**Product**
An electric fixed-wing drone that takes off and lands vertically, for mapping and inspection.

**Who needs it and why**
- Survey crews who work from clearings, quarries and field edges, with no runway.
- They cover more ground per battery than a hovering drone can, and carry the aircraft to site in a van.

**Flight**
- Payload: up to 2 kg. Take-off mass with payload: 12 kg.
- Cruise 20 m/s, dash 25 m/s.
- At least 75 minutes in the air without payload.
- 22.8 V battery system, to suit the customers' chargers.

**Payload**
- The camera looks straight down, with a lens up to 60 mm across.
- It is held by the standard 1/4-20 camera screw (ISO 1222).

**Size**
- Span at most 3.1 m.
- Length at most 2.0 m, with propellers turning.
- No packed piece longer than 1.5 m.

**Loads and environment**
- 3 g in flight and 5 g in a hard landing, both at 12 kg.
- Dry weather, 0 to 40 °C. It may stand in full sun between flights.

**Use**
- One person rigs it in the field with at most three hand tools.
- A stop control on the outside cuts all drives, within reach of someone standing outside the propellers' discs.

**Business**
- 200 aircraft a year.
- A middle-priced professional tool. Cost matters, but not ahead of endurance.

**Maker**
- A small airframe workshop.
- It lays no composite laminates.
- The volume doesn't pay for hard moulds the size of a wing.

The designer's answer:

Positions are in mm: x along the span from the middle, y aft from the wing root's leading edge, z up from the ground.

**1. What hover and cruise ask for**
- 12 kg weighs 118 N: 353 N at 3 g and 589 N at 5 g.
- Hovering on four 470 mm rotors takes 29.4 N each. That is about 245 W of ideal power, or 410 W at 60% rotor efficiency, so 1.6 kW in all.
- A six-cell 25 Ah pack holds 22.8 × 25 = 570 Wh. With 80% used, a pure multicopter would hover for 17 minutes, less what motors and controllers lose. The distance has to be flown on a wing.

**2. Separate lift and cruise drives**
- Tilting rotors would save motors, but each tilt joint would carry hover thrust and need its own actuator.
- Four fixed lift rotors and two cruise propellers need no moving joint in the thrust path. The price is the drag and mass of idle rotors in cruise.

**3. Wing size**
- Span is 2,800 mm and root chord 288 mm, about 0.7 m² with the pod's stubs. The lift coefficient at 20 m/s is 118/(245 × 0.7) = 0.69.
- With a maximum of 1.3 it stalls near 14.5 m/s. A wing of 0.5 m² would stall near 17 m/s, too close to cruise.

**4. Rotors, propellers and tail kept apart**
- Booms at x ±540 carry rotors at y -355 and 562. Their middle, y 103, lies close to the wanted centre of gravity at y 94.
- The rear discs clear the trailing edge by about 44 mm, so the wing doesn't block their flow.
- One propeller in the nose would take the place of the battery, which balances the tail. One behind the pod would meet the tail tube. Two nacelles at x ±325 leave both ends free.
- The T-tail puts the tailplane at z 400, above the cruise discs, which reach z 337. A tail on the booms would tie it to parts that come off for transport.

**5. Torque needed and available**
- Lift: 410 W at 5,200 rpm is 0.75 N m. The motors give 0.9 continuously and 1.4 at peak, or about 220 N of thrust together.
- Cruise: at a lift-to-drag ratio of 12, each propeller pushes 4.9 N. At 70% efficiency and 7,000 rpm that is 0.19 N m, against 0.43 rated.
- Both are direct-drive outrunners on two 6 × 15 × 5 bearings, with no gearbox.
- Control surfaces at 25 m/s, with a hinge coefficient of 0.3: aileron 0.08, elevator 0.11 and rudder 0.03 N m. The servos are rated 0.3 and stall at 0.8. Arm and horn are both 15 mm, so the ratio is 1:1.

**6. Skins without laminating**
- Sandwich shells are out, and so are injection moulds 1.3 m long. Skins are vacuum-formed ASA: 1.4 mm on the pod, 0.7 on the wing, 0.9 on the tail.
- A 0.7 mm skin needs close support. Behind the spar, foam stringers about 27 mm apart raise its buckling stress to 3.6 × 2,100 × (0.7/27)² = 5 MPa.
- Sintered PA12 strips lap the seams from inside, because the skins' edges alone give too little bond.

**7. The load path through the wing**
- A 25 × 21 mm carbon joiner, 690 mm long, carries both wings. At 3 g the root sees about 95 N m, or 123 MPa in the joiner.
- Past its end, two 10 × 1 mm carbon caps on a 3 mm plywood web take over. There 58 N m over 35 mm of depth gives about 165 MPa.
- With both its rotors at their 55 N peak, the 25 × 23 mm boom carries 21 N m at the slot for its plug. That is its weakest section, at about 80 MPa.
- If the rear rotor idles while the front one peaks, the boom twists the wing with 25 N m. A carbon sleeve wound at 45 degrees takes that to the root at 16 MPa. An 8 mm pin, 108 mm behind the joiner, holds it with 230 N.

**8. Joints for one person**
- A bolt with a cross bar, reached through the front hatch, locks each wing. If the thread jams, a firm 3 N m puts 278 MPa of shear on its 3.8 mm neck. That is just inside yield for 7075-T6 and far beyond it for 6061-T6. It's too little margin for a part that holds a wing, so the bolt is turned from hardened and tempered 42CrMo4 bar, which yields near 520 MPa in shear. The two weigh about 40 g more than in aluminium.
- Each boom comes off by two M4 screws, and its plug lies off-centre so that it can't be turned end for end. The tailplane has one M4 screw. The fin leaves at a slit clamp on the tail tube.
- Power and signals connect as the parts go together.

**9. Pod**
- The pack lies in the nose and the payload floor is centred at y 100, so changing the payload hardly shifts the balance.
- The floor stands on four rubber buffers and has a 68 mm lens hole and a slotted wall for the camera screw.
- The stop button isn't in the pod: from ahead of the nose, the arm would pass between the front rotors' discs, which are 610 mm apart. It faces aft in the end of the fin's foot, at y 1,183. The rear discs end at y 797, 386 mm ahead of it.
- The button is 18 mm deep, too much for the fin's width with a lead behind it, but not for the length of the foot. Two screws hold its seat there.

**10. Power**
- The stop button opens a solid-state main switch. Switch and QS8 plug carry 300 A briefly; all six motors at their peak draw 262 A.
- A wing's two lift motors draw 100 A through three 40 A pins a pole.
- The leads run inside the wings, booms and tail tube.
- The stop button's lead takes two of the tail plug's six poles. The button closes its circuit to stop, so a loose plug can't cut the drives in flight. It could disable the button, which is therefore tried before each flight. A later break would go unseen until someone needs the button, so the main switch must watch the circuit through a resistor across the button. That isn't in the model yet.

**Making, at 200 a year**
- Large skins, hatches and sills: vacuum-formed ASA, routed. The wing's forming tools are as long as its skins, so they must be milled from tooling board, not metal; how many skins they last for has to be tried. The pod parts on its centre plane and has 2.5 degrees of draft.
- Ribs with bosses, nacelles, payload parts, seam strips and the stop button's seat: sintered PA12, with no tools.
- Flat frames, plain ribs and webs: laser-cut 3 mm plywood with tabs and half laps that locate themselves.
- Stringers: laser-cut PMI foam. Control surfaces and hinge blocks: spruce.
- Motor mounts, saddles and tail coupling: milled 6061-T6. Firewalls, pins, sleeves and bolts: turned. Motor plates, servo covers and horns: laser-cut 5052 sheet.
- Bought: carbon tubes and strips, drives, servos, avionics, battery and connectors.

**Assembly**
1. Tab the pod's frames and trays together; add avionics, strips and sills.
2. Close the shells on the frames; bond in sleeve and tail tube; fit the power board through the rear hatch.
3. Build each wing on its lower skin: strips, cap, web, ribs, sleeve, leads, stringers, upper cap, upper skin.
4. Fit nacelles, connectors, servos and control surfaces.
5. Build fin and tailplane the same way; screw the stop button's seat into the fin; clamp saddles and mounts on the booms.
6. Join everything, balance it with the pack, and fit the propellers last.

Service: servos lie under screwed covers, the power board lifts out through the rear hatch, the stop button draws out of the fin with its seat, and the payload cabin drops out by four screws.

**Check against the brief**
- Payload 2 kg: to be tested. At 3 g and 5 g the floor and its mounts need a load test.
- Take-off mass 12 kg: missed. The budget is 9.7 kg without payload, leads and adhesive; my tally is about 10.65 kg, because formed skins need stringers and strips. With 2 kg aboard it flies at about 13 kg, where peak thrust is still 1.7 times the weight. About 1 kg must come out, plus what legs for the feet and stiffer wing skins add: first from sintered parts and the pod's skins, since those of wing and tail may ripple as they are. Whether that yields enough has to be worked out; the cruise motors offer little, because full throttle takes them to their peak torque. A smaller pack would cost endurance.
- 75 minutes: to be tested. The average draw must stay under 570 × 0.8/1.25 = 365 W, hover included.
- 20 and 25 m/s: to be tested.
- 22.8 V: met, six cells at 3.8 V.
- Lens 60 mm: met, 68 mm clear. The lens must reach down to the belly, or the opening's rim cuts into a wide view. Camera screw: met, a 6.6 mm slot for its 6.35 mm thread.
- Span: met, 2.80 m. Length: met, 1.82 m with a front blade pointing forward.
- Packed length: met. The pod with tail tube and coupling is 1.36 m long, and a boom with its blades turned lengthwise 1.39 m.
- 3 g and 5 g: to be tested. The wing and boom stresses above are low against the 600 MPa or more that carbon bears along its fibres, but they are for flight, and the bonds need proof loading.
- Dry weather, 0 to 40 °C: to be tested.
- Full sun: missed. Outboard of the booms the rearmost skin bay is about 37 mm wide ahead of the aileron and some 60 mm beyond it, and may ripple. Held by the spar, ASA that grows by 0.000095 per °C buckles there once it is 3.6 × (0.7/37)²/0.000095 = 14 °C warmer than when it was bonded, and between stringers 27 mm apart at 25 °C. At 40 °C in the sun even a white skin can get warmer than that. Stringers 20 mm apart would hold it to 46 °C, so the wing needs these or a thicker skin before the test. The wider bay lies mostly past the spar's end, where less holds the skin, but it needs the same. The tail's skins have no stringers and have to be worked out too.
- Tools: met, 2 and 2.5 mm hex keys and a 10 mm spanner for the cruise propellers. Rigging by one person: to be tested.
- Stop control: to be tested. It cuts all drives, and a hand from behind the tail stays clear of the rear discs by 1,183 - 797 = 386 mm. But the button is only 143 mm above the ground, and the tailplane's trailing edge overhangs it by 43 mm, so the reach is to be tested.
- Cost: not costed. Parts and working hours have to be priced before release.

Weak spots, both still open:
- The feet stand only about 70 mm apart across the pod, and the cruise propellers clear the ground by about 31 mm. A blade can touch at 6 degrees of bank, so the landing spot must be level. Quarries seldom are: the feet must go on legs under the booms, 1,080 mm apart. Leg length, and booms, joiner and wings at 5 g, have to be worked out.
- The motors have no seals beyond varnish and bearing shields. Quarry dust can get in, so they must have sealed bearings, and their life in dust has to be tested.

**Changes still to be made**
The model below still has the old feet, the surplus kilogram, wing skins that buckle in the sun, an unwatched stop circuit and unsealed motor bearings. All of these hold up its release, and the mass must be settled before the load tests.

design.py (build123d, millimetres) builds the pieces and their assembly, and ends with product, the parts list, where each made piece names the folder of its shop programs. Its other words: bodies: what moves as one, the first standing still; joins: how the copies of a body hold; joints: a tree, each at 0 in the pose drawn; loops: pins that close a linkage; cables: drawn only; order: each copy with the way it comes from, and how far; show: about six seconds of the product at work; yearly: how many are made in a year; spec: the ratings, loads, sizes and flows of such a product; drives: what moves each axis; tools: tool points with their payload; balances: it walks, flies, swims or balances. Part 1 of 5:

FILE: design.py
"""T-tail lift-plus-cruise drone. X runs along the span to the left wing, Y aft from the root leading edge, Z up."""

from bisect import bisect
from functools import cache
from itertools import accumulate
from math import acos, atan2, copysign, cos, degrees, hypot, pi, radians, sin, tan

from build123d import *


# ---- Stock and fits
PLY = 3  # birch plywood of frames and ribs
SLOT = PLY + 0.2  # for a plywood tab or half lap
BOND = 0.1  # line of adhesive between flat faces: epoxy on wood and carbon, methacrylate on ASA
SKIN_BOND = 0.15  # and on a formed skin
SHELL_BOND = 0.18  # and between the trimmed edges of two shells
SINTERED_FIT = 0.3  # what a seat in sintered nylon is wider than what goes into it
SINTERED_WALL = 1.6
SEAM_STRIP, NOSE_STRIP = (24, 1), (9, 1)  # width and wall of the strips behind the pod's seam; depth and wall of those behind a leading edge
SEAM = 0.4  # gap round hatches and covers, and at the wing root
TUBE_D, TUBE_BORE, TUBE_SEAT = 25, 23, 25.1  # stock carbon tube of booms and tail, and the bore of a sleeve for it
ROD_D, ROD_BORE = 8, 6  # stock carbon tube of fin post and tailplane spar
LOCATING_HOLE, TUBE_NOTCH = 3.1, 4  # in a tube, for an M3 screw or a pin, and for a key at its end
M3_CLEAR, M4_CLEAR = 3.4, 4.5
SUNK_HEAD = 6.72  # ISO 10642 M3
TAPPING_D, TAPPING_PILOT, TAPPING_CLEAR = 2.2, 1.7, 2.4
INSERT = (5, 8)  # heat-set M4: the hole that it is made for, length; its wider knurl, which melts into the nylon, is not drawn
FLANGED_INSERT = (5.6, 8, 8, 1)  # the same with a flange on the far side, which takes a pull: hole, length, flange and its thickness
SCREW_SLEEVE = (7, 4.3, 21)  # takes the clamp load of an M4 x 30 through nylon: outside, bore, length
SLEEVE_FLANGE = (10, 1.5)  # under the screw's head: diameter, thickness
WASHERS = {4: (9, 4.3, 0.8), 6: (12, 6.4, 1.6)}  # ISO 7089
ROUTED_R = 3.5  # least inside corner of a skin

# ---- Wing
SPAN = 2800
ROOT_X, ROOT_Z, ROOT_CHORD = 90, 153, 288  # Z at the leading edge
DIHEDRAL, NOSE_SWEEP, TAIL_SWEEP = 0.7, -1, -2.1
TAPER_X = (330, 450)  # the trailing edge turns into its sweep between these
INCIDENCE, WING_THICK, WING_CAMBER = 2.3, 0.125, 0.04
RAKE_X, RAKE_POWER = 820, 2.7  # where the leading edge starts to curve aft, and how late it bends
UPSWEEP_X, UPSWEEP_POWER = 1030, 3
TIP_Y, TIP_Z, TIP_CHORD = 240, 227, 13
WING_SKIN = 0.7
WING_STATIONS = [*range(150, 1230, 60), 1220, 1265, 1305, 1338, 1364, 1384, SPAN // 2]
AILERON_X = (572, 1025)
AILERON_CHORD, AILERON_THICK = 40, 12
AILERON_HINGES = (-190, -80, 80, 190)  # from its middle

# ---- Inside the wing
SPAR_Y, SPAR_END_X = 80, 1045
CAP_WIDTH, CAP_THICK = 10, 1  # pultruded carbon strip, bought straight and drawn as it lies on the web
WING_RIBS = {"Sleeve rib": 215, "Bay rib": 435, "Aileron inner rib": 567, "Servo inner rib": 705, "Servo outer rib": 862, "Aileron outer rib": 1029, "Tip rib": 1200}
WEB_WINDOWS = [(435, 100), (635, 70), (785, 90), (945, 90)]  # middle and length
STRINGER, STRINGER_X, STRINGER_LAP = 3, 130, 10
NOSE_STRINGER_Y, STRINGER_Y = 42, (119, 146, 173, 199, 227, 255)
STRINGER_ENDS = (1115, 1255, 1288, 1316, 1342)  # X where the nose stringer and the four long ones come near the raked edge
LANE, LANE_RIM = 16, 5  # window in a rib between two stringers, and what it leaves to the skins
NOSE_STRIP_X = (420, 745, 1070, 1340)  # the outer end of each length
JOINER_Y, JOINER_Z, JOINER_BORE, JOINER_LENGTH = 97, 163, 21, 690
POD_SLEEVE_D, SLEEVE_D, SLEEVE_END_X = 27, 28, 549  # the wing's sleeve runs on to the boom and carries its twist to the root
SLEEVE_COLLAR, ROOT_COLLAR, STUB_COLLAR = 2.5, 30, 16  # wall round a sleeve, and its length at the ribs of the wing joint
JOINT_RIB = 3
INCIDENCE_Y, INCIDENCE_Z = 205, 153
INCIDENCE_PIN, PIN_TAPER = (8, 12, 16), (4, 7)  # diameter, length in the wing and length out of it; diameter of its tip, length of the taper
PIN_SLOT, PIN_BOSS = (10, 8.2), (14, 8)  # in the stub rib: length along the chord and height; width and depth of its boss
BOLT_Y, BOLT_Z = 22, 156
BOLT_STEM, BOLT_FLANGE, BOLT_PILOT, BOLT_NECK, BOLT_THREAD = (9, 48), (15, 3), (8, 7), (3.8, 2), (5, 9)  # diameter, length; the pilot is the wing's front dowel
BOLT_BAR, BOLT_BAR_Z = (4, 40), -45  # the cross bar that the fingers turn, and its place from the flange's seat
TEE_FLANGE, TEE_SHEET, TEE_BARREL, TEE_DEPTH = 17, 1.2, (6.5, 7), 12
# Root connectors, D-sub to IEC 60807-3: Y and Z, inside of the plug's shell, screw pitch, flange, 40 A pins each side of the middle, signal pins
ROOT_CONNECTORS = {"lift": ((151, 157), 55.42, 63.5, 69.32, (10.3, 17.1, 24), 7),  # 13W6, shell C
                   "cruise": ((54, 159), 25.25, 33.32, 39.14, (6.9,), 5)}  # 7W2, shell A
DSUB_SHELL, DSUB_PLAY = (8.36, 0.4, 5.9), (0.58, 0.46)  # the plug's: height inside, wall, length; what the socket's is shorter and lower
DSUB_FLANGE, DSUB_GAP = (12.55, 0.9), 6.5  # height and thickness; between the flanges when mated
DSUB_BACK, DSUB_CUP = (2.3, 10.7, 4.5), (5.5, 13)  # behind the flange: what the body is longer than the shell, height, depth; solder cups
DSUB_PIN, DSUB_GRID = (3.6, 1), (2.77, 2.84)  # power and signal; pitch and rows of the signal pins
DSUB_FLOAT, FLOAT_BUSH, DSUB_BOSS = 0.5, (5, 0.8), 11  # the socket's play on its bushes each way, a bush's head, and the depth of the seat in the rib

# ---- Pod: Y, half width, belly, back, fullness of the section
POD_ROWS = [(-374, 6, 71, 83, 2), (-362, 20, 65, 96, 2.1), (-341, 39, 56, 117, 2.2), (-305, 60, 44, 143, 2.5), (-250, 75, 32, 165, 2.9),
            (-150, 81, 17, 178, 3.2), (-30, 84, 8, 185, 3.3), (100, 84, 6, 187, 3.3), (220, 79, 8, 186, 3.3), (330, 68, 24, 182, 3),
            (440, 44, 68, 176, 2.6), (490, 29, 99, 169, 2.3), (528, 17, 126, 160, 2)]
POD_WALL = 1.4
POD_DRAFT = 2.5
POD_WAIST = 115  # the top hatches lie above this height, the belly hatch below it
STUB_DEPTH = 60  # the wing stub flares into the pod over this width
STUB_FLARE = {"nose": 26, "tail": 130, "top": 3, "under": 16, "edge": 12}
FRONT_HATCH = [(60, -252), (64, -20), (58, 75)]  # corners of the left edge
REAR_HATCH = [(58, 134), (62, 287), (47, 366), (24, 448)]
BELLY_HATCH, LENS_D = [(52, 12), (52, 212)], 68  # and the opening that the payload looks through
HATCH_R = 9.5
FRONT_HATCH_SCREWS = [(26, 49), (56, -180)]  # on the left side
REAR_HATCH_SCREWS = [(0, 431)]
NAIL_NOTCH, FRONT_NOTCH_Y, REAR_NOTCH_Y = (22, 3), -100, 325  # in the left edge of the top hatches: diameter, depth
SILL_LAP, SILL_THICK = 6, 1.4
SILL_DEPTH = POD_WALL + SKIN_BOND + SILL_THICK
ANCHOR_NUT = (8, 1, 5, 4)  # flange and its thickness, barrel and its length
REAR_NUT_SAG, BUTTON_NUT_SAG = 0.1, 0.08  # the pod is curved over the flat faces of these nuts
SILL_X = 62  # the upper sills have parallel sides a lap beyond this X
FRONT_SILL_END_Y, REAR_SILL_BEND_Y = 63, 272  # where those sides end
TONGUE = (24, 21, 1.6)  # hook under the front of the rear hatch
ANTENNA_Y, ANTENNA_Z, ANTENNA_HOLE = 466, 174, 13
ANTENNA_ROWS = [(4.5, 0), (5.8, 4), (6.2, 130), (5, 150), (3.6, 156), (3.6, 190), (2.5, 198)]  # radius, height
SMA_D, SMA_NUT = 6.35, (8, 3)  # 1/4-36 SMA jack
JACK_SHELF, JACK_NUT, JACK_BARREL = 4, 2, 7.5  # what the jack stands on, its nut under that, and its thread
BUTTONS = {"Safety switch": (-175, 98)}  # Y and Z in the pod's left side; pressed while the propellers stand still
BUTTON, BUTTON_HEAD, BUTTON_NUT = (12, 12, 18), (14, 1.5, 9), (14, 3)  # thread, its length, depth; head, its height, button; across flats, height
PITOT_D, PITOT_Y = 4, (-407, -345)
NOSE_BUSH = (12, 6, 6, 7, 8)  # cap at the pod, cap at its tip, cap's length, spigot, spigot's length

# ---- Inside the pod
NOSE_FRAME_Y, BATTERY_FRAME_Y, PAYLOAD_FRAME_Y, TAIL_FRAME_Y = -266, -6, 226, 392
TRAY_Z, DECK_Z = 58, 115  # their upper faces
FRAME_TOP = 122
TRAY_WIDTH, DECK_WIDTH, TAIL_DECK_WIDTH = 108, 140, (110, 70)
TAB = 18
TRAY_TABS, DECK_TABS, TAIL_DECK_TABS = 24, 46, 16  # from the middle
BATTERY, BATTERY_Y = (88, 208, 70), -196  # it reaches through the nose frame, to balance the aircraft at a third of the chord
TRAY_FRAME_Y, TRAY_NOTCH = BATTERY_Y + BATTERY[1] / 2, (4, 3.6)  # a low frame under the pack's rear end; depth and width of its notch in each edge of the tray
BATTERY_WINDOW, BATTERY_SLIDE = (92, 73), 60  # in the nose frame, and how far the pack slides aft before it lifts out
BATTERY_HANDLE = (70, 20)  # span and height of the pack's own loop
STRAP, STRAP_Y = (20, 1.5), (-228, -120)
MAIN_PLUG, MAIN_PLUG_Y = (35, 26, 15), 22  # each half of a QS8; Y where they meet
MAIN_PITCH, MAIN_PIN = 18, (8, 12)
MAIN_SWITCH, MAIN_SWITCH_Y = (44, 44, 16), 86
HANGER_X, HANGER, HANGER_TAB = 34, (2.4, 36), 20  # the wing frame's two legs: thickness, width
BOARD, BOARD_Y, STANDOFF = (100, 76, 1.6), 181, 8  # it lifts out through the rear hatch
BOARD_HOLES = [(45.5, -8.5), (45.5, 33.5)]
BOARD_PAD_Y, BOARD_FEED_X, BOARD_WING_X, BOARD_PAD_HOLE = -29.5, 8, (24, 40), 6.4  # screw terminals of the heavy leads
BOARD_NUT = (9.5, 3, 1.5)  # under each terminal: body, its height, length of its shank
LUG_RING = (11, 5.3)
LUGS = {"Pack lug": (2, 8.5, 22), "Cruise lug": (0.8, 5.4, 18), "Lift lug": (1.6, 7, 11)}  # thickness, barrel, reach from the screw
LUG_BARREL = 11  # its length
BOARD_PLUG_Y, BOARD_PLUG_X = 33, {"payload": -34.5, "autopilot": -11.5, "tail": 11.5, "ailerons": 34.5}
AUTOPILOT, AUTOPILOT_AT, FOAM = (44, 76, 14), (-21, 272), 4
AUTOPILOT_SOCKETS = (22, 12)  # their pitch, two across and five along
RADIO, RADIO_AT = (30, 52, 11), (23, 262)
RECEIVER, RECEIVER_Y = (50, 14), 350  # satellite receiver with compass
AIRSPEED, AIRSPEED_Z, AIRSPEED_LEAD_X = (24, 16, 9), 142, -22
FLOOR, FLOOR_Y, FLOOR_RAIL = (84, 126, 3), 100, (2.4, 10)  # of the payload cabin, under the centre of gravity
CAMERA_WALL, CAMERA_WALL_X, CAMERA_SLOT = (3, 56, 48), 35, (6.6, 34)  # upright, with a slot for a 1/4-20 screw to ISO 1222
CAMERA_STRAP_PITCH = 108
CABIN_SCREWS, CABIN_Z = [(37, 27), (37, 197)], 35  # and the underside of the frame that they go into
CABIN_RAIL_X, CABIN_RAIL, CABIN_TAB = 48, (2.4, 18), 10
PAYLOAD_SOCKET, PAYLOAD_SOCKET_AT = (10, 14, 6), (-66, 72)  # X and Z on the payload frame
BUFFER, BUFFER_PITCH, BUFFER_Z = (15, 15), (60, 112), 22
SOCKET_D, SOCKET_STOP_Y, SOCKET_COLLAR = 29, 400, 20
FOOT, FEET = (20, 10), [(36, BATTERY_FRAME_Y + PLY), (33, 228)]  # under the frames, where the belly sill doubles the skin

# ---- Tail
TAIL_Z = 143  # axis of the tail tube
COUPLING_Y, COUPLING_LENGTH, COUPLING_SCREWS, COUPLING_LOCATORS = 930, 50, 26, 38  # and the pitches of its pinch and locating screws
SPIGOT_LENGTH = 100
TAIL_PLUG = (22.8, 14, 6, 12)  # diameter, length, length and circle of its pins
TAILPLANE_SPAN, TAILPLANE_Z = 720, 400
TAILPLANE_NOSE_Y, TAILPLANE_END_Y = 986, 1226
TAILPLANE_SWEEP, TAILPLANE_APEX = 21.5, 10  # the apex is rounded over this half width
TAILPLANE_TIP, TAILPLANE_TIP_CHORD = 36, 45  # width of the rounded tip, and the chord that it ends with
TAILPLANE_THICK = (22, 12)  # in the middle and at the tip
TAIL_SKIN = 0.9
TAIL_CROWN, TAIL_EASE = 0.45, 0.15  # share of the chord where the bond line of the ribs is thinnest, and what it gains away from there
TAILPLANE_STATIONS = [*range(18, 330, 18), 334, 343, 350, 356, TAILPLANE_SPAN // 2]
TAILPLANE_RIBS = {"Tailplane inner rib": 115, "Tailplane middle rib": 220, "Tailplane tip rib": 335}
TAILPLANE_SPAR_Y, TAILPLANE_SPAR_LENGTH = 1158, 674
TAILPLANE_SCREW_Y = 1098
TAILPLANE_STRIP_X, FIN_STRIP_Z = 325, 165  # where the strips behind the leading edges end and begin
RIB_TAB = 4  # of a tail rib, through the hinge web
CENTRE_RIB_WIDTH, CENTRE_RIB_Y, CENTRE_RIB_WALL = 40, 1015, 2
SEAT_Z, SEAT_WIDTH, SEAT_Y = 386, 36, (1072, 1172)  # where the tailplane sits on the fin
SEAT_PEG, SEAT_PEG_Y, SEAT_FLOOR = (7, 5), (1078, 1166), 3  # two pegs square the tailplane on it
PEG_SLOT = 8.4  # length of the rear peg's seat, which takes up the scatter of their pitch
POST_Y, POST_Z = 1118, (152, 375)
POST_PLUG, POST_PIN, POST_PINS = (4, 10, 8), (1, 4, 0.3), [(0, -3.2), (0, -1), (0, 3.2)]  # body; diameter, length and float of its pins, which fit one way only
ELEVATOR_SPAN, ELEVATOR_CHORD, ELEVATOR_THICK = 664, 38, 9.8
ELEVATOR_HINGES, ELEVATOR_HORN_X = (-280, -40, 40, 280), 76
FIN_TOP = SEAT_Z - 4
FIN_ROWS = [(TAIL_Z, 958, 22), (FIN_TOP, 1074, 13)]  # Z, leading edge, thickness
FIN_END_Y = 1180
FIN_CAP, FIN_RIB_Z = 28, 290
FIN_BOSS_Y, FIN_BOSS_Z = (1104, 1129), 173  # the block round the foot of the post
FIN_SLEEVE = [(955.3, 15), (1035, 14.5), (1185, 13), (1189, 6), (1191, 0)]  # Y, radius; the skins are trimmed off at the fin's end
STOP_SEAT, STOP_SCREW_R = (24, 7, 26, 1.5), 13.2  # closes that end and holds the stop button: plug's diameter and depth, rim's diameter and thickness; where its screws' heads sit
RUDDER_Z = (173, FIN_TOP - 1)
RUDDER_CHORD, RUDDER_THICK = 36, 8.5
RUDDER_HINGES, RUDDER_HORN_Z = (195, 345), 228
VENTRAL = [(1020, 134), (1157, 82), (1194, 83), (1161, 136)]

# ---- Control runs. X lies along the hinge, Y aft, Z out of the skin on the servo's side.
SURFACE_BEVEL, SURFACE_EDGE, SURFACE_GAP = 4, 1.6, 1
HINGE_KNUCKLE, HINGE_PIN, HINGE_SHANK = 4, 1, (3, 15)
HINGE_WEB_Y, HINGE_NOTCH, HINGE_BLOCK = -3.2, (7, 4.4), (12, 9, 6.5)
ARM, ARM_THICK, PUSHROD = 15, 3, 70  # servo arm and horn are equal, and the pushrod joins them as a parallelogram
HORN_SHEET, HORN_ROOT, HORN_DEPTH = 1.52, (7, 21), 0.5
HORN_SLOT = 1.6
BALL_WIDTH, LINK_REACH, LINK_THREAD, PUSHROD_LENGTH = 5, 16, 8, 50
SERVO_X, SERVO_Y, SERVO_THICK = (5, 40), (-23, 7), 10  # the case, from its output
SERVO_LUGS, SERVO_LUG = [(22, -27), (22, 11)], 1.5
SERVO_POSE = {"aileron": (7.8, 8.3), "elevator": (2, 1), "rudder": (1.5, 0.5)}  # the servo seen from the hinge, and its tilt with the skin
COVER_X, COVER_Y, COVER_Z, COVER_SHEET = (-10, 48), (-36, 20), 5.8, 0.76
COVER_SCREWS = [(x, y) for x in (COVER_X[0] + 4, COVER_X[1] - 4) for y in (COVER_Y[0] + 4, COVER_Y[1] - 4)]
FRAME_LAP, FRAME_WALL = 5, 1.6
THROW = {"aileron": 20, "elevator": 20, "rudder": 25}

# ---- Lift booms
BOOM_X, BOOM_Z = 540, 121
ROTOR_Y = (-355, 562)
SADDLE_Y = (62, 212)
SADDLE_PIN, SADDLE_PIN_X, SADDLE_PIN_PROUD = (3, 20), 8, 3.5  # outboard of each screw: it clocks the tube, and a boom fits its own wing only
SADDLE_WIDTH, SADDLE_TOP, SADDLE_HEIGHT, SADDLE_EAR, SADDLE_LENGTH = 45, 32, 23, 14, 14
SADDLE_SCREWS, SADDLE_GAP, SADDLE_TAP = 37, 1, 9
CAP_R, CAP_EAR = 15.5, 8
BOOM_RIB_WIDTH, BOOM_RIB_WALL, BOOM_RIB_Y, BOOM_PAD = 34, 2.4, (14, 240), 16
BOOM_PLUG_Y, BOOM_PLUG, BOOM_PLUG_Z = 150, (12, 30), (123, 141, 163)  # aft of midway, so that a boom can't be turned end for end
BOOM_FLANGE, BOOM_FLANGE_SCREWS, BOOM_POCKET = (22, 46, 2), 38, 18  # the socket is screwed in from below, and draws out with its leads
MOUNT_WIDTH, MOUNT_LENGTH, MOUNT_HEIGHT, MOUNT_CORNER = 36, 84, 31, 9
MOUNT_POCKET, MOUNT_PASSAGE = (31, 64, 28.5), 17
MOUNT_SCREWS, MOUNT_TAP = [(-9, -37), (9, -37), (-12.5, 37), (12.5, 37)], 7
COLLAR_R, COLLAR_LENGTH, COLLAR_BORE, LEAD_IN = 15, 24, 25.05, 0.5
CROWN, CROWN_Z = 7, MOUNT_HEIGHT / 2  # the flat on a collar, under the screw that locates it on its tube
LUG_WIDTH, LUG_END, LUG_SCREW_Z, LUG_FILLET, SLIT = 13, -23.5, -19.5, 5, 2  # under the collar
PLATE_SHEET, PLATE_LEAD_Y = 2.28, -26.5
GROMMET = (5.8, 8, 10, 1.2)  # bore, groove, flange and its thickness
LIFT_ESC = (26, 60, 11)

# ---- Cruise nacelles
NACELLE_X, NACELLE_Z = 325, 185
NACELLE_ROWS = [(-14, 27, 158, 212), (8, 28, 156, 209), (40, 26, 157, 202), (80, 17, 162, 193), (124, 6, 170, 184)]  # Y, half width, bottom, top
# The blend into the wing: Y, half width at the skin, half width and height where it runs into the nacelle
NACELLE_BLEND = [(-4, 17, 25.5, 184), (8, 33, 27, 186), (24, 37, 25.5, 189), (40, 36, 22.5, 190), (60, 32, 16.5, 190), (80, 27, 10, 189),
                 (100, 20, 5, 186.5), (124, 11, 1.5, 183.2), (138, 3, 1, 180.8)]
BLEND_EDGE = 1  # the blend ends in a step
BLEND_LIP_Z = 161  # on the leading edge it ends at this height, in a lip no thinner than that step
NACELLE_WALL, NACELLE_ROOM_Y = 1.6, 78
NACELLE_RIB_WIDTH, NACELLE_RIB_WALL, NACELLE_RIB_Y = 44, 2, (7, 113)
TENON_Y, TENON_Z, TENON_CHEEK = (12, 50), 150, 1.8  # two cheeks of the nacelle reach down between the rib's walls to its floor
NACELLE_LEAD_Y = 62
FIREWALL_D, FIREWALL_LENGTH, FIREWALL_WEB, FIREWALL_BORE = 48, 10, 3, 38
FIREWALL_VENT, FIREWALL_SCREWS = 9, (210, 270, 330)  # the vents face those of the motor
CRUISE_ESC, CRUISE_ESC_AT = (20, 40, 8), (44, 143.5)  # under the wing, with its fins in the airstream: Y, and Z of its seat
ESC_PLATE, ESC_SCREWS, ESC_FINS = (54, 1.5), 47, (6, 1, 6)  # length and thickness; pitch; number, thickness and height
ESC_PAD, ESC_VENT = (38, 59), (14.5, 3.6, 40)  # the rib's pad; place, width and length of the slots that let the motor's air out

# ---- Motors and propellers. Heights count from the motor's mounting face
LIFT_MOTOR = {"d": 66, "base": (42, 4), "vents": (15, 7), "stack": (8, 18), "ring": (7, 21), "hub": (20, 24.5), "seat": 26, "teeth": 24, "poles": 28}
CRUISE_MOTOR = {"d": 48, "base": (50, 8), "vents": (14, 8), "stack": (11, 23), "ring": (9, 26), "hub": (14, 31), "seat": 36, "teeth": 12, "poles": 14}
MOTOR_CIRCLE, MOTOR_SPOKES = 25, 8  # four M3 on this circle
MOTOR_BEARING = (6, 15, 5)  # 696ZZ
PILOT, PROPELLER_SCREWS, PROPELLER_PLATE = 4, 12, (20, 2)  # two M3 at 12
CRUISE_SHAFT = 26  # M6
LIFT_HUB, CRUISE_HUB = (22, 6), (17, 10)
LIFT_BLADE = [(8, 14, 0, 4.5, 0), (24, 19, 8, 4.2, 0), (44, 33, 18, 3.6, -5), (66, 46, 20, 3.2, -8), (105, 43, 14, 2.6, -6), (150, 35, 10, 2, -4), (195, 26, 7.5, 1.5, -2), (222, 19, 6.5, 1.2, -2), (235, 8, 6, 0.9, -4)]  # radius, chord, pitch angle, thickness, lead
CRUISE_BLADE = [(5, 11, 20, 7, 0), (22, 17, 35, 5.5, 0), (45, 28, 35, 3.6, -2), (70, 31, 25, 2.8, -2), (105, 24, 17, 2, -1), (135, 16, 13.5, 1.3, -1), (152.5, 7, 12, 0.8, -2)]
LIFT_ANGLES = {"front left": 3, "front right": 4, "rear left": 2, "rear right": -6}
CRUISE_ANGLES = {"left": 2, "right": 5}

# ---- Leads, by their outer diameters
MAIN_LEAD, WING_LEAD, BRANCH, PHASE = 7.5, 6, 3.5, 2.5  # 6, 8, 12 and 14 AWG
LOOM, SIGNAL, CORE, HOSE = 3, 2, 1.2, 3
LEAD_BEND = 3.3  # radius of a bend, in diameters


# ======== Drawing aids ========

X, Y, Z = Vector(1, 0, 0), Vector(0, 1, 0), Vector(0, 0, 1)
CUT = Mode.SUBTRACT
STANDING = (Align.CENTER, Align.CENTER, Align.MIN)


def towards(point, z_dir):
    return Plane(origin=point, z_dir=z_dir).location


def both_sides(points):
    return [(way * x, y) for x, y in points for way in ((1, -1) if x else (1,))]


def block(xs, ys, zs, mode=Mode.ADD):
    """A box between two values of each coordinate."""
    with Locations((min(xs), min(ys), min(zs))):
        Box(*(abs(b - a) for a, b in (xs, ys, zs)), align=Align.MIN, mode=mode)


def barrel(d, zs, places=((0, 0),), mode=Mode.ADD):
    """A cylinder between two heights at each of the places."""
    with Locations(*places), Locations((0, 0, min(zs))):
        Cylinder(d / 2, abs(zs[1] - zs[0]), align=STANDING, mode=mode)


def patch(xs, ys, radius=0.0, mode=Mode.ADD):
    """A rectangle between two values of each coordinate."""
    with Locations((sum(xs) / 2, sum(ys) / 2)):
        size = abs(xs[1] - xs[0]), abs(ys[1] - ys[0])
        RectangleRounded(*size, radius, mode=mode) if radius else Rectangle(*size, mode=mode)


def holes(d, places):
    with Locations(*places):
        Circle(d / 2, mode=CUT)


def countersinks(places):
    """For ISO 10642 M3, with the head flush at each of the places."""
    with Locations(*places), Locations((0, 0, -(SUNK_HEAD - 3) / 2)):
        Cone(1.5, 5.5, 4, align=STANDING, mode=CUT)


def about(middle, size):
    return middle - size / 2, middle + size / 2


def wider(limits, by):
    return limits[0] - by, limits[1] + by


def flat_piece(sketch, thickness):
    """Sheet that lies evenly about Z = 0."""
    with BuildPart() as sheet:
        extrude(sketch, amount=thickness / 2, dir=Z, both=True)
    return sheet.part


def other_hand(part):
    with BuildPart() as twin:
        add(part.mirror(Plane.YZ))
    return twin.part


def plain_tube(d, bore, length):
    with BuildPart() as tube:
        barrel(d, (0, length))
        barrel(bore, (0, length), mode=CUT)
    return tube.part


def along_x(y, z):
    """The place for a barrel that lies along the span, between two values of X."""
    return [towards((0, y, z), X)]


def sleeve_seats(places):
    """The bore for a screw sleeve at each of the places, which lie under a screw's head, and the well that the head sits in."""
    barrel(SCREW_SLEEVE[0] + 2 * BOND, (-SCREW_SLEEVE[2], 0), places, CUT)
    barrel(SLEEVE_FLANGE[0] + SEAM, (-SLEEVE_FLANGE[1], SCREW_SLEEVE[2]), places, CUT)


def make_screw_sleeve():
    outside, bore, length = SCREW_SLEEVE
    with BuildPart() as sleeve:
        barrel(outside, (-length, 0))
        chamfer(sleeve.edges().group_by(Axis.Z)[0], 0.3)
        barrel(SLEEVE_FLANGE[0], (-SLEEVE_FLANGE[1], 0))
        barrel(bore, (-length, 0), mode=CUT)
    return sleeve.part


# ======== Shapes that several pieces are cut from ========


def half_thickness(u):
    """NACA four-digit thickness at the share u of the chord, for a section one unit thick."""
    return 5 * (0.2969 * u**0.5 - 0.126 * u - 0.3516 * u**2 + 0.2843 * u**3 - 0.1036 * u**4)


def wing_edges(x):
    """Leading edge Y, trailing edge Y and leading edge Z of the wing at x."""
    def straight(at):
        run, blend = at - ROOT_X, TAPER_X[1] - TAPER_X[0]
        taper = min(max(at - TAPER_X[0], 0), blend) ** 2 / (2 * blend) + max(at - TAPER_X[1], 0)
        return run * tan(radians(NOSE_SWEEP)), ROOT_CHORD + taper * tan(radians(TAIL_SWEEP)), ROOT_Z + run * tan(radians(DIHEDRAL))

    (nose, tail, z), tip = straight(x), straight(SPAN / 2)
    rake = max(0, (x - RAKE_X) / (SPAN / 2 - RAKE_X)) ** RAKE_POWER
    rise = max(0, (x - UPSWEEP_X) / (SPAN / 2 - UPSWEEP_X)) ** UPSWEEP_POWER
    return nose + (TIP_Y - tip[0]) * rake, tail + (TIP_Y + TIP_CHORD - tip[1]) * rise, z + (TIP_Z - tip[2]) * rise


def wing_point(x, u, side):
    """A point on the inside of the wing's upper (1) or lower (-1) skin."""
    nose, tail, z = wing_edges(x)
    chord = tail - nose - WING_SKIN
    camber = WING_CAMBER * 5.2 * u * (1 - u) * (1 - 0.5 * u)
    return Vector(x, nose + WING_SKIN + u * chord, z + side * SHELL_BOND / 2 + chord * (camber + side * WING_THICK * half_thickness(u) - u * tan(radians(INCIDENCE))))


def tailplane_point(x, u, side):
    """A point on the inside of the tailplane's upper (1) or lower (-1) skin."""
    half, out = TAILPLANE_SPAN / 2, hypot(x, TAILPLANE_APEX)
    tip = max(0, (abs(x) - half) / TAILPLANE_TIP + 1) ** 2.5
    swept = TAILPLANE_NOSE_Y + out * tan(radians(TAILPLANE_SWEEP))
    nose = swept + (TAILPLANE_END_Y - TAILPLANE_TIP_CHORD - TAILPLANE_NOSE_Y - half * tan(radians(TAILPLANE_SWEEP))) * tip + TAIL_SKIN
    thick = (TAILPLANE_THICK[0] + (TAILPLANE_THICK[1] - TAILPLANE_THICK[0]) * out / half) * (1 - 0.97 * tip)
    return Vector(x, nose + u * (TAILPLANE_END_Y - nose), TAILPLANE_Z + side * (SHELL_BOND / 2 + thick * half_thickness(u)))


FIN_PLACE = Plane((0, 0, 0), Z, -X).location  # the fin is drawn lying on its left side, with its height along X


def fin_point(x, u, side):
    """A point on the inside of the fin's right (1) or left (-1) skin."""
    share = (x - FIN_ROWS[0][0]) / (FIN_ROWS[1][0] - FIN_ROWS[0][0])
    _, nose, thick = (a + (b - a) * share for a, b in zip(*FIN_ROWS))
    return Vector(x, nose + TAIL_SKIN + u * (FIN_END_Y - nose - TAIL_SKIN), side * (SHELL_BOND / 2 + (thick - 2 * TAIL_SKIN) * half_thickness(u)))


SHARES = [(k / 14) ** 2 for k in range(15)]  # points along a chord, closer at the nose


def curve(points):
    return Edge.make_spline(points, parameters=list(range(len(points))))


def skin_point(point, x, u, side, depth):
    """A point of an aerofoil, depth outside the skin's inner face."""
    along = point(x, min(u + 1e-6, 1), side) - point(x, max(u - 1e-6, 0), side)
    out = Vector(0, -1, 0) if u == 0 else Vector(0, 0, side) if u == 1 else Vector(0, -along.Z, along.Y).normalized() * side
    lean = (point(x, u, side) - point(x - copysign(0.01, x), u, side)).dot(out) / 0.01
    return point(x, u, side) + out * depth * min(hypot(1, lean), 3)


def skin_points(point, x, side, depth=0.0):
    """One side of an aerofoil at x."""
    return [skin_point(point, x, u, side, depth) for u in SHARES]


def closed(first, second):
    """The wire round two curves that run the same way."""
    return Wire([curve(first), Edge.make_line(first[-1], second[-1]), curve(second[::-1]), Edge.make_line(second[0], first[0])])


def skin_z(point, x, y, side):
    nose, tail = point(x, 0, side).Y, point(x, 1, side).Y
    return point(x, min(max((y - nose) / (tail - nose), 0), 1), side).Z


def middle_z(point, x, y):
    return (skin_z(point, x, y, 1) + skin_z(point, x, y, -1)) / 2


def bond_z(point, x, y, side):
    """Where a rib ends, a bond line short of the skin. The tailplane's bond lines are thinnest at the crown, and want more room toward the rims of its skins."""
    nose, tail = point(x, 0, side).Y, point(x, 1, side).Y
    ease = min(1, ((y - nose - TAIL_CROWN * (tail - nose)) / max(0.15 * (tail - nose), 25)) ** 2)
    return skin_z(point, x, y, side) - side * (SHELL_BOND + ease * TAIL_EASE if point is tailplane_point else SKIN_BOND)


def room(point, xs, ys):
    """What lies between the two skins, less the bond lines, from one X to another and one Y to another."""
    sides = lambda x: [[Vector(x, y, bond_z(point, x, y, side)) for y in (ys[0] + (ys[1] - ys[0]) * k / 10 for k in range(11))] for side in (1, -1)]
    return Solid.make_loft([closed(*sides(xs[0] + (xs[1] - xs[0]) * k / 4)) for k in range(5)])


def nose_strip(point, xs, sections):
    """A channel that laps both skins from inside, behind the seam of a leading edge."""
    (depth, wall), wires = NOSE_STRIP, []
    for x in (xs[0] + (xs[1] - xs[0]) * k / (sections - 1) for k in range(sections)):
        nose, tail = point(x, 0, 1), point(x, 1, 1)
        rake = hypot(1, (point(x + 0.01, 0, 1) - nose).Y / 0.01)
        shares = [(side, depth / (tail - nose).Y * (k / 4) ** 2) for side, ks in ((1, (4, 3, 2, 1)), (-1, (1, 2, 3, 4))) for k in ks]
        outer = [skin_point(point, x, u, side, -SHELL_BOND) for side, u in shares]
        tip = (nose + point(x, 0, -1)) / 2 + Y * SHELL_BOND * rake
        ends = outer[0] - Z * wall, outer[-1] + Z * wall
        middle = (ends[0] + ends[1]) / 2
        root = tip + (middle - tip) * (1.5 * wall * rake / depth)
        inner = [root + (middle - root) * (k / 2) ** 2 + (ends[0] - middle) * (k / 2) for k in range(2, -3, -1)]
        wires.append(closed([*outer[:4], tip, *outer[4:]], inner))
    with BuildPart() as strip:
        add(Solid.make_loft(wires))
    return strip.part


WING_LOFT = [ROOT_X + SEAM / 2, *WING_STATIONS]
TAILPLANE_LOFT = [*(-x for x in TAILPLANE_STATIONS[::-1]), 0, *TAILPLANE_STATIONS]


@cache
def wing_skin(side):
    """The leading edge ends square, where the flange is trimmed off."""
    sections = []
    for x in WING_LOFT:
        inner, outer = skin_points(wing_point, x, side), skin_points(wing_point, x, side, WING_SKIN)
        corners = [inner[0], outer[0], outer[0] + Z * side * WING_SKIN]
        face = [corners[-1], *(p + Z * side * max(0, side * (corners[-1].Z - p.Z)) * (k < 4) for k, p in enumerate(outer[1:]))]
        sections.append(Wire([curve(face), Edge.make_line(face[-1], inner[-1]), curve(inner[::-1]), *(Edge.make_line(a, b) for a, b in zip(corners, corners[1:]))]))
    return Solid.make_loft(sections)


@cache
def tailplane_skin(side):
    return Solid.make_loft([closed(skin_points(tailplane_point, x, side, TAIL_SKIN), skin_points(tailplane_point, x, side)) for x in TAILPLANE_LOFT])


def pod_points(y, half, low, high, fullness):
    """The left half of the pod's outline at y, in even steps; back and belly fall away from the seam by the draft."""
    middle, tall = (low + high) / 2, (high - low) / 2
    lean = half * tan(radians(POD_DRAFT))
    fine = []
    for k in range(401):
        out = sin(k * pi / 400) ** (2 / fullness) if 0 < k < 400 else 0
        fine.append(Vector(half * out, y, middle + (tall - lean * out) * copysign(abs(cos(k * pi / 400)) ** (2 / fullness), 200 - k)))
    run = [0, *accumulate((b - a).length for a, b in zip(fine, fine[1:]))]
    spots = [(bisect(run, s := run[-1] * k / 14) - 1, s) for k in range(1, 14)]
    return [fine[0], *(fine[i] + (fine[i + 1] - fine[i]) * ((s - run[i]) / (run[i + 1] - run[i])) for i, s in spots), fine[-1]]


def pod_section(points):
    step, fall = (points[1] - points[0]).length, -tan(radians(POD_DRAFT))
    ways = [Vector(way, 0, fall).normalized() * step for way in (1, -1)]
    return Wire([Edge.make_spline(points, ways, parameters=list(range(len(points))), scale=False), Edge.make_line(points[-1], points[0])])


def largest_face(solid):
    return solid.faces().sort_by(SortBy.AREA)[-1]


@cache
def pod_hull(wall):
    """The left half of the pod without its stub, wall inside the outer face."""
    rows = [pod_points(*row) for row in POD_ROWS]
    if wall:
        outer = largest_face(pod_hull(0))
        for row in rows:
            for k, point in enumerate(row):
                out = outer.normal_at(point)
                across = Vector(out.X * (0 < k < len(row) - 1), 0, out.Z)
                row[k] = point - across * (wall / across.length**2)
    return Solid.make_loft([pod_section(row) for row in rows])


def stub_point(x, turn):
    """A point on the inside of the wing stub: the wing's root section, flaring toward the pod."""
    f, u, side = (ROOT_X - x) / STUB_DEPTH, (1 - cos(turn)) / 2, copysign(1, sin(turn))
    root, flare = wing_point(ROOT_X, u, side), f * (1 + f) / 2
    y = root.Y + (POD_WALL - WING_SKIN - STUB_FLARE["nose"] * flare) * (1 - u) + (STUB_FLARE["tail"] * flare - POD_WALL) * u
    grow = (STUB_FLARE["top"] if side > 0 else STUB_FLARE["under"]) * f + (STUB_FLARE["edge"] * f + 1.5) * u**3 + WING_SKIN - POD_WALL
    return Vector(x, y, root.Z - side * SHELL_BOND / 2 + grow * sin(turn))


def stub_section(x, depth):
    """The stub's outline at x, depth outside its inner face."""
    points = []
    for turn in (k * pi / 20 for k in range(40)):
        along = (stub_point(x, turn + 1e-3) - stub_point(x, turn - 1e-3)).normalized()
        out = Vector(0, -along.Z, along.Y)
        lean = (stub_point(x + 1, turn) - stub_point(x, turn)).dot(out)
        points.append(stub_point(x, turn) + out * depth * hypot(1, lean))
    return Wire([curve(points[:21]), curve(points[20:] + points[:1])])


@cache
def pod_body(wall, sill=0.0):
    """The left half of the pod with its wing stub, a wall and a sill inside the outer face; a room runs past the open ends."""
    end = ROOT_X - SEAM / 2 + bool(wall)
    stub = Solid.make_loft([stub_section(x, POD_WALL - wall) for x in (ROOT_X - STUB_DEPTH, ROOT_X - STUB_DEPTH / 2, end)])
    return pod_hull(wall + sill).fuse(stub.translate((0, 0, -sill)))


@cache
def pod_skin():
    return pod_body(0).cut(pod_body(POD_WALL))


def hatch_outline(corners, grow=0.0):
    with BuildSketch() as outline:
        Polygon(*corners, *((-x, y) for x, y in corners[::-1]), align=None)
        fillet(outline.vertices().group_by(Axis.Y)[0] + outline.vertices().group_by(Axis.Y)[-1], HATCH_R)
        if bends := [v for v in outline.vertices() if any(hypot(abs(v.X) - x, v.Y - y) < 0.01 for x, y in corners[1:-1])]:
            fillet(bends, 10 * HATCH_R)
        if grow:
            offset(amount=grow)
    return outline.sketch


def prism(face, hatch, start=0.0):
    """All that lies over or under an outline."""
    way = -1 if hatch is BELLY_HATCH else 1
    return Solid.extrude(face.moved(Location((0, 0, POD_WAIST - way * start))), (0, 0, way * 150))


@cache
def pod_spot(x, y, side):
    """The place on the pod's back (1) or belly (-1) at x and y, with Z pointing out of it."""
    hits = pod_body(0).find_intersection_points(Axis((max(abs(x), 0.01), y, 0), (0, 0, 1)))
    point, out = max(hits, key=lambda hit: side * hit[0].Z)
    out = out * copysign(1, side * out.Z)
    return towards((x, y, point.Z), (out.X * (x > 0) - out.X * (x < 0), out.Y, out.Z))


def hatch_spots(screws):
    return [pod_spot(x, y, 1) for x, y in both_sides(screws)]


# ======== Pod ========


def antenna_hole():
    with BuildSketch() as hole:
        with Locations((0, ANTENNA_Y)):
            Circle(ANTENNA_HOLE / 2)
    return hole.sketch


@cache
def pod_shell():
    with BuildPart() as shell:
        add(pod_skin())
        Box(SHELL_BOND, SPAN, SPAN, mode=CUT)
        for hatch in (FRONT_HATCH, REAR_HATCH, BELLY_HATCH):
            add(prism(hatch_outline(hatch).face(), hatch), mode=CUT)
        add(prism(antenna_hole().face(), REAR_HATCH), mode=CUT)
    return shell.part


@cache
def button_spot(name):
    """The place of a button on the pod's left side, with Z pointing out of it."""
    point, out = max(pod_hull(0).find_intersection_points(Axis((0, *BUTTONS[name]), X)), key=lambda hit: hit[0].X)
    return Plane(point, Z.cross(out), out * copysign(1, out.X)).location


def make_left_pod_shell():
    with BuildPart() as shell:
        add(pod_shell())
        barrel(BUTTON[0] + 2 * BOND, (-6, 2), [button_spot(name) for name in BUTTONS], CUT)
    return shell.part


def make_right_pod_shell():
    return other_hand(pod_shell())


def panel(layer, plan, hatch, spots=(), hole=M3_CLEAR):
    """A layer of the pod's skin within an outline, drilled at the spots."""
    within = prism(plan.face(), hatch)
    with BuildPart() as formed:
        add([layer & within, (layer & within.mirror(Plane.YZ)).mirror(Plane.YZ)])
        if spots:
            barrel(hole, (-6, 6), spots, CUT)
    return formed.part


def top_hatch_plan(corners, y):
    """y: where the notch for a finger nail lies."""
    (x0, y0), (x1, y1) = next(pair for pair in zip(corners, corners[1:]) if pair[0][1] < y < pair[1][1])
    with BuildSketch() as plan:
        add(hatch_outline(corners, -SEAM))
        holes(NAIL_NOTCH[0], [(x0 + (x1 - x0) * (y - y0) / (y1 - y0) + NAIL_NOTCH[0] / 2 - NAIL_NOTCH[1] - SEAM, y)])
    return plan.sketch


def make_front_hatch():
    return panel(pod_skin(), top_hatch_plan(FRONT_HATCH, FRONT_NOTCH_Y), FRONT_HATCH, hatch_spots(FRONT_HATCH_SCREWS))


def make_rear_hatch():
    return panel(pod_skin(), top_hatch_plan(REAR_HATCH, REAR_NOTCH_Y), REAR_HATCH, hatch_spots(REAR_HATCH_SCREWS))


def belly_hatch_plan():
    with BuildSketch() as plan:
        add(hatch_outline(BELLY_HATCH, -SEAM))
        holes(LENS_D, [(0, FLOOR_Y)])
    return plan.sketch


SCREW_WELL = 11  # hole in a skin over a screw sleeve
CABIN_SEATS = [towards((x, y, CABIN_Z - SCREW_SLEEVE[2]), -Z) for x, y in both_sides(CABIN_SCREWS)]  # under the heads


def make_belly_hatch():  # a fairing under the cradle, which carries nothing
    return panel(pod_skin(), belly_hatch_plan(), BELLY_HATCH, CABIN_SEATS, SCREW_WELL)


def under_skin(half, depth):
    """Both halves of what lies a depth or more inside the pod's outer face."""
    kept = half & pod_hull(depth)
    return [kept, kept.mirror(Plane.YZ)]


def behind_seam(ys, zs, width=SEAM_STRIP[0]):
    """Both halves of a strip that laps the two shells from inside, between two values of Y and of Z."""
    with BuildPart() as half:
        block((0, width / 2), ys, zs)
    kept = (half.part & pod_hull(POD_WALL + SKIN_BOND)).cut(pod_hull(POD_WALL + SKIN_BOND + SEAM_STRIP[1]))
    return [kept, kept.mirror(Plane.YZ)]


def keel_strip(frames):
    with BuildPart() as strip:
        add(behind_seam(wider(frames, -PLY / 2 - BOND), (0, POD_WAIST)))
    return strip.part


def make_front_keel_strip():
    return keel_strip((NOSE_FRAME_Y, BATTERY_FRAME_Y))


def make_rear_keel_strip():
    return keel_strip((PAYLOAD_FRAME_Y, TAIL_FRAME_Y))


def make_nose_seam_strip():  # round the nose, from the belly to the back
    with BuildPart() as strip:
        add(behind_seam((POD_ROWS[0][0] + 3, NOSE_FRAME_Y - PLY / 2 - BOND), (0, 2 * POD_WAIST)))
    return strip.part


def make_wing_frame():  # hangs the deck on the sleeve, and laps the seam between the top hatches
    sleeve, leg = along_x(JOINER_Y, JOINER_Z), about(HANGER_X, HANGER[0])
    with BuildPart() as half:
        block(leg, about(JOINER_Y, HANGER[1]), (DECK_Z, 2 * POD_WAIST))
        block(leg, about(JOINER_Y, HANGER_TAB), (DECK_Z - PLY, DECK_Z))
        barrel(POD_SLEEVE_D + 2 * SLEEVE_COLLAR, (leg[1] - 10, leg[1]), sleeve)
        barrel(POD_SLEEVE_D + 2 * BOND, (0, leg[1]), sleeve, CUT)
        barrel(HANGER_TAB, leg, along_x(JOINER_Y, DECK_Z + 16), CUT)
    with BuildPart() as frame:
        add(under_skin(half.part, POD_WALL + SKIN_BOND))
        add(behind_seam((FRONT_HATCH[-1][1] + 1, REAR_HATCH[0][1] - SILL_LAP - 1), (POD_WAIST, 2 * POD_WAIST), 2 * leg[1] + 2))
    return frame.part


def tongue_tip():
    """The edge that the rear hatch turns about when it is lifted."""
    y = REAR_HATCH[0][1] + 2.5
    return Vector(0, y, pod_spot(TONGUE[0] / 2, y, 1).position.Z - SILL_DEPTH - SEAM)


def make_hatch_tongue():  # hooks under the rear sill
    (width, length, thick), tip = TONGUE, tongue_tip()
    with BuildPart() as half:
        block((0, width / 2), (tip.Y, tip.Y + length), (tip.Z - thick, tip.Z))
        block((0, width / 2), (tip.Y + length / 3, tip.Y + length), (tip.Z, tip.Z + 2 * SILL_DEPTH))
    with BuildPart() as tongue:
        add(under_skin(half.part, POD_WALL + SKIN_BOND))
    return tongue.part


BUFFERS = [(x, y) for y in about(FLOOR_Y, BUFFER_PITCH[1]) for x in about(0, BUFFER_PITCH[0])]


def make_payload_cradle():  # carries the buffers, and is screwed up against the cabin frame
    (x, front), (_, back) = CABIN_SCREWS
    with BuildPart() as half:
        barrel(BUFFER[0] + 1, (0, BUFFER_Z), [p for p in BUFFERS if p[0] > 0])
        barrel(SLEEVE_FLANGE[0] + 4, (0, BUFFER_Z), CABIN_SCREWS)
        barrel(SCREW_SLEEVE[0] + 4, (0, CABIN_Z), CABIN_SCREWS)
        block(about(x, 3), (front, back), (0, BUFFER_Z - 1))
        for y in about(FLOOR_Y, BUFFER_PITCH[1]):
            block((0, BUFFER_PITCH[0] / 2), about(y, 3), (0, BUFFER_Z - 4))
    with BuildPart() as cradle:
        add(under_skin(half.part, POD_WALL + SKIN_BOND))
        barrel(INSERT[0], (0, BUFFER_Z), BUFFERS, CUT)
        sleeve_seats(CABIN_SEATS)
    return cradle.part


def make_cabin_frame():  # two rails from frame to frame, which take the payload's weight
    frames, top = (BATTERY_FRAME_Y, PAYLOAD_FRAME_Y), CABIN_Z + FLANGED_INSERT[1]
    with BuildPart() as frame:
        for x in about(0, 2 * CABIN_RAIL_X):
            block(about(x, CABIN_RAIL[0]), wider(frames, -PLY / 2), (CABIN_Z, CABIN_Z + CABIN_RAIL[1]))
            block(about(x, CABIN_RAIL[0]), wider(frames, PLY / 2), about(CABIN_Z + CABIN_RAIL[1] / 2, CABIN_TAB))
        for _, y in CABIN_SCREWS:
            block(about(0, 2 * CABIN_RAIL_X), about(y, 5), (CABIN_Z, top))
        barrel(2 * FLANGED_INSERT[0] + 1, (CABIN_Z, top), both_sides(CABIN_SCREWS))
        barrel(FLANGED_INSERT[0], (CABIN_Z, top), both_sides(CABIN_SCREWS), CUT)
    return frame.part


def sill_plan(corners, screws, rim, band):
    """The ledge round a hatch, bonded under the skin. rim: the corners of its own edge, a lap inside it."""
    with BuildSketch() as window:
        add(hatch_outline(corners, -SILL_LAP))
        patch(about(0, SPAN), (band, SPAN), mode=CUT)
        with Locations(*both_sides(screws)):
            Circle(ANCHOR_NUT[0] + 1, mode=CUT)
        edges = list(window.wire().order_edges())
        sharp = [a @ 1 for a, b in zip(edges, edges[1:] + edges[:1]) if (a % 1).get_angle(b % 0) > 10]
        fillet([window.vertices().sort_by_distance(corner)[0] for corner in sharp], ROUTED_R)
    with BuildSketch() as plan:
        add(hatch_outline(rim, SILL_LAP))
        add(window.sketch, mode=CUT)
    return plan.sketch


def front_sill_plan():
    rim = [(FRONT_HATCH[0][0], NOSE_FRAME_Y + PLY / 2 + BOND + SILL_LAP), (SILL_X, FRONT_HATCH_SCREWS[1][1]), (SILL_X, FRONT_SILL_END_Y - SILL_LAP)]
    return sill_plan(FRONT_HATCH, FRONT_HATCH_SCREWS, rim, FRONT_HATCH_SCREWS[0][1] - 12)

def rear_sill_plan():
    rim = [(SILL_X, REAR_HATCH[0][1]), (SILL_X, REAR_SILL_BEND_Y), (REAR_HATCH[2][0] - 1.5, REAR_HATCH[2][1]), REAR_HATCH[3]]
    return sill_plan(REAR_HATCH, REAR_HATCH_SCREWS, rim, REAR_HATCH_SCREWS[0][1] - 12)


def belly_sill_plan():
    with BuildSketch() as plan:
        add(hatch_outline([(BELLY_HATCH[0][0], y) for y in wider((BATTERY_FRAME_Y, PAYLOAD_FRAME_Y), -PLY / 2 - BOND - SILL_LAP)], SILL_LAP))
        add(hatch_outline(BELLY_HATCH, -SILL_LAP), mode=CUT)
    return plan.sketch


@cache
def sill_layer():
    return pod_body(POD_WALL + SKIN_BOND).cut(pod_body(POD_WALL + SKIN_BOND, SILL_THICK))


def make_front_sill():
    return panel(sill_layer(), front_sill_plan(), FRONT_HATCH, hatch_spots(FRONT_HATCH_SCREWS))


def make_rear_sill():
    return panel(sill_layer(), rear_sill_plan(), REAR_HATCH, hatch_spots(REAR_HATCH_SCREWS))


def make_belly_sill():
    return panel(sill_layer(), belly_sill_plan(), BELLY_HATCH)


def frame_blank(y, top):
    """The inside of the pod at the narrower face of a frame, up to a height."""
    plane = Plane.XZ.offset(-y - copysign(PLY / 2, y))
    half = plane.to_local_coords((pod_hull(POD_WALL + SKIN_BOND) & Face.make_rect(SPAN, SPAN, plane)).faces()[0])
    half = half if half.normal_at().Z > 0 else -half
    with BuildSketch() as blank:
        add([half, half.mirror(Plane.YZ)])
        patch(about(0, SPAN), (0, top), mode=Mode.INTERSECT)
    return blank.sketch


def tab_slots(spread, top):
    for x in about(0, 2 * spread):
        patch(about(x, TAB + SLOT - PLY), about(top - PLY / 2, SLOT), mode=CUT)


def rail_slots():
    for x in about(0, 2 * CABIN_RAIL_X):
        patch(about(x, CABIN_RAIL[0] + SINTERED_FIT), about(CABIN_Z + CABIN_RAIL[1] / 2, CABIN_TAB + 2 * BOND), mode=CUT)


def make_nose_frame():
    with BuildSketch() as frame:
        add(frame_blank(NOSE_FRAME_Y, SPAN))
        patch(about(0, BATTERY_WINDOW[0]), (TRAY_Z - PLY - BOND, TRAY_Z + BATTERY_WINDOW[1]), mode=CUT)
        holes(8, [(AIRSPEED_LEAD_X, AIRSPEED_Z)])
    return flat_piece(frame.sketch, PLY)


def make_tray_frame():  # takes the pack's weight from the tray to the shells in a landing
    keel = pod_spot(SEAM_STRIP[0] / 2, TRAY_FRAME_Y, -1).position.Z + POD_WALL + SKIN_BOND + SEAM_STRIP[1]
    seat = TRAY_WIDTH / 2 - TRAY_NOTCH[0] + BOND
    with BuildSketch() as frame:
        add(frame_blank(TRAY_FRAME_Y, TRAY_Z))
        patch((-seat, seat), (TRAY_Z - PLY, TRAY_Z + PLY), mode=CUT)  # the tray lies between two ears
        chamfer(frame.vertices().group_by(Axis.Y)[-1].sort_by_distance((0, TRAY_Z))[:2], 1)
        patch(about(0, 48), (24, TRAY_Z - 12), 8, CUT)
        patch(about(0, SEAM_STRIP[0] + 2), (0, keel + 1), mode=CUT)  # way of the keel strip
    return flat_piece(frame.sketch, PLY)


def make_battery_frame():
    with BuildSketch() as frame:
        add(frame_blank(BATTERY_FRAME_Y, FRAME_TOP))
        patch(about(0, 130), (TRAY_Z + 10, DECK_Z - 13), 12, CUT)
        patch(about(0, 72), (24, TRAY_Z - 12), 8, CUT)
        patch(about(0, MAIN_PLUG[0] + 10), (DECK_Z - 0.5, FRAME_TOP + 5), 2, CUT)  # way of the battery leads
        tab_slots(TRAY_TABS, TRAY_Z)
        rail_slots()
        tab_slots(DECK_TABS, DECK_Z)
    return flat_piece(frame.sketch, PLY)


def make_payload_frame():
    with BuildSketch() as frame:
        add(frame_blank(PAYLOAD_FRAME_Y, FRAME_TOP))
        patch(about(0, 116), (TRAY_Z + 4, DECK_Z - 13), 16, CUT)
        patch(about(0, 10), (DECK_Z + 0.5, FRAME_TOP + 5), 2, CUT)  # way of the stop button's lead
        patch(about(0, 72), (24, TRAY_Z - 6), 8, CUT)
        rail_slots()
        tab_slots(DECK_TABS, DECK_Z)
        tab_slots(TAIL_DECK_TABS, DECK_Z)
    return flat_piece(frame.sketch, PLY)


def make_tail_frame():
    with BuildSketch() as frame:
        add(frame_blank(TAIL_FRAME_Y, TAIL_Z - 3))
        with Locations((0, TAIL_Z)):
            Circle(SOCKET_D / 2 + 6)
        holes(SOCKET_D + 2 * BOND, [(0, TAIL_Z)])
        patch(about(0, 64), (66, DECK_Z - 13), 16, CUT)
        tab_slots(TAIL_DECK_TABS, DECK_Z)
    return flat_piece(frame.sketch, PLY)


def tray_blank(frames, widths, spread):
    """A shelf from one frame to the next, with two tabs through each."""
    front, back = wider(frames, -PLY / 2)
    with BuildSketch() as blank:
        Polygon((-widths[0] / 2, front), (widths[0] / 2, front), (widths[1] / 2, back), (-widths[1] / 2, back), align=None)
        for x in about(0, 2 * spread):
            patch(about(x, TAB), wider(frames, PLY / 2))
    return blank.sketch


def make_battery_tray():
    with BuildSketch() as tray:
        add(tray_blank((NOSE_FRAME_Y, BATTERY_FRAME_Y), (TRAY_WIDTH, TRAY_WIDTH), TRAY_TABS))
        patch(about(0, BATTERY_WINDOW[0] - 4 * BOND), about(NOSE_FRAME_Y, 16))  # lies on the sill of the nose frame's window
        for x in about(0, TRAY_WIDTH):
            patch(about(x, 2 * TRAY_NOTCH[0]), about(TRAY_FRAME_Y, TRAY_NOTCH[1]), mode=CUT)
        for y in STRAP_Y:
            for x in about(0, BATTERY[0] + 3):
                patch(about(x, 4), about(y, STRAP[0] + 24), 1.5, CUT)  # long, so that the battery can be moved for balance
        with Locations((0, (NOSE_FRAME_Y + BATTERY_FRAME_Y) / 2)), GridLocations(0, 60, 1, 4):
            RectangleRounded(52, 44, 10, mode=CUT)
    return flat_piece(tray.sketch, PLY)


STANDOFFS = [(x, BOARD_Y + y) for x, y in both_sides(BOARD_HOLES)]
TERMINALS = both_sides([(x, BOARD_PAD_Y) for x in (BOARD_FEED_X, *BOARD_WING_X)])


def make_deck():
    with BuildSketch() as deck:
        add(tray_blank((BATTERY_FRAME_Y, PAYLOAD_FRAME_Y), (DECK_WIDTH, DECK_WIDTH), DECK_TABS))
        holes(M3_CLEAR, STANDOFFS)
        patch(about(0, 64), about(BOARD_Y, 60), 8, CUT)
        for x in about(0, 2 * HANGER_X):
            patch(about(x, HANGER[0] + SINTERED_FIT), about(JOINER_Y, HANGER_TAB + SINTERED_FIT), mode=CUT)
        holes(34, both_sides([(42, 34)]))
        holes(12, both_sides([(60, 196)]))  # the payload lead goes down here
    return flat_piece(deck.sketch, PLY)


def make_tail_deck():
    with BuildSketch() as deck:
        add(tray_blank((PAYLOAD_FRAME_Y, TAIL_FRAME_Y), TAIL_DECK_WIDTH, TAIL_DECK_TABS))
        holes(18, [(24, 304)])
    return flat_piece(deck.sketch, PLY)


FLOOR_TOP = BUFFER_Z + BUFFER[1] + FLOOR[2]


def make_payload_floor():
    (thick, long, tall), under, side = CAMERA_WALL, FLOOR_TOP - FLOOR[2], FLOOR[0] / 2
    with BuildPart() as floor:
        with BuildSketch(Plane.XY.offset(under)):
            patch(about(0, FLOOR[0]), about(FLOOR_Y, FLOOR[1]))
            holes(M4_CLEAR, BUFFERS)
            holes(LENS_D, [(0, FLOOR_Y)])
            for y in about(FLOOR_Y, CAMERA_STRAP_PITCH):
                patch(about(0, STRAP[0] + 2), about(y, 3), 1, CUT)  # for a strap over the camera
        extrude(amount=FLOOR[2])
        for way in (1, -1):
            block((way * side, way * (side - FLOOR_RAIL[0])), about(FLOOR_Y, FLOOR[1]), (under - FLOOR_RAIL[1], under))
        block((CAMERA_WALL_X, CAMERA_WALL_X + thick), about(FLOOR_Y, long), (FLOOR_TOP, FLOOR_TOP + tall))
        for y in about(FLOOR_Y, long - thick):
            block((CAMERA_WALL_X, side), about(y, thick), (FLOOR_TOP, FLOOR_TOP + tall))
        with BuildSketch(Plane.YZ.offset(CAMERA_WALL_X)), Locations((FLOOR_Y, FLOOR_TOP + tall / 2 + 2)):
            SlotOverall(CAMERA_SLOT[1], CAMERA_SLOT[0], rotation=90)
        extrude(amount=thick, mode=CUT)
    return floor.part


def connector_place(kind):
    """On the wing joint, with X along the chord and Z toward the left wing."""
    return Plane((ROOT_X, *ROOT_CONNECTORS[kind][0]), Y, X).location


def connector_ears(kind):
    return [(x, 0) for x in about(0, ROOT_CONNECTORS[kind][2])]
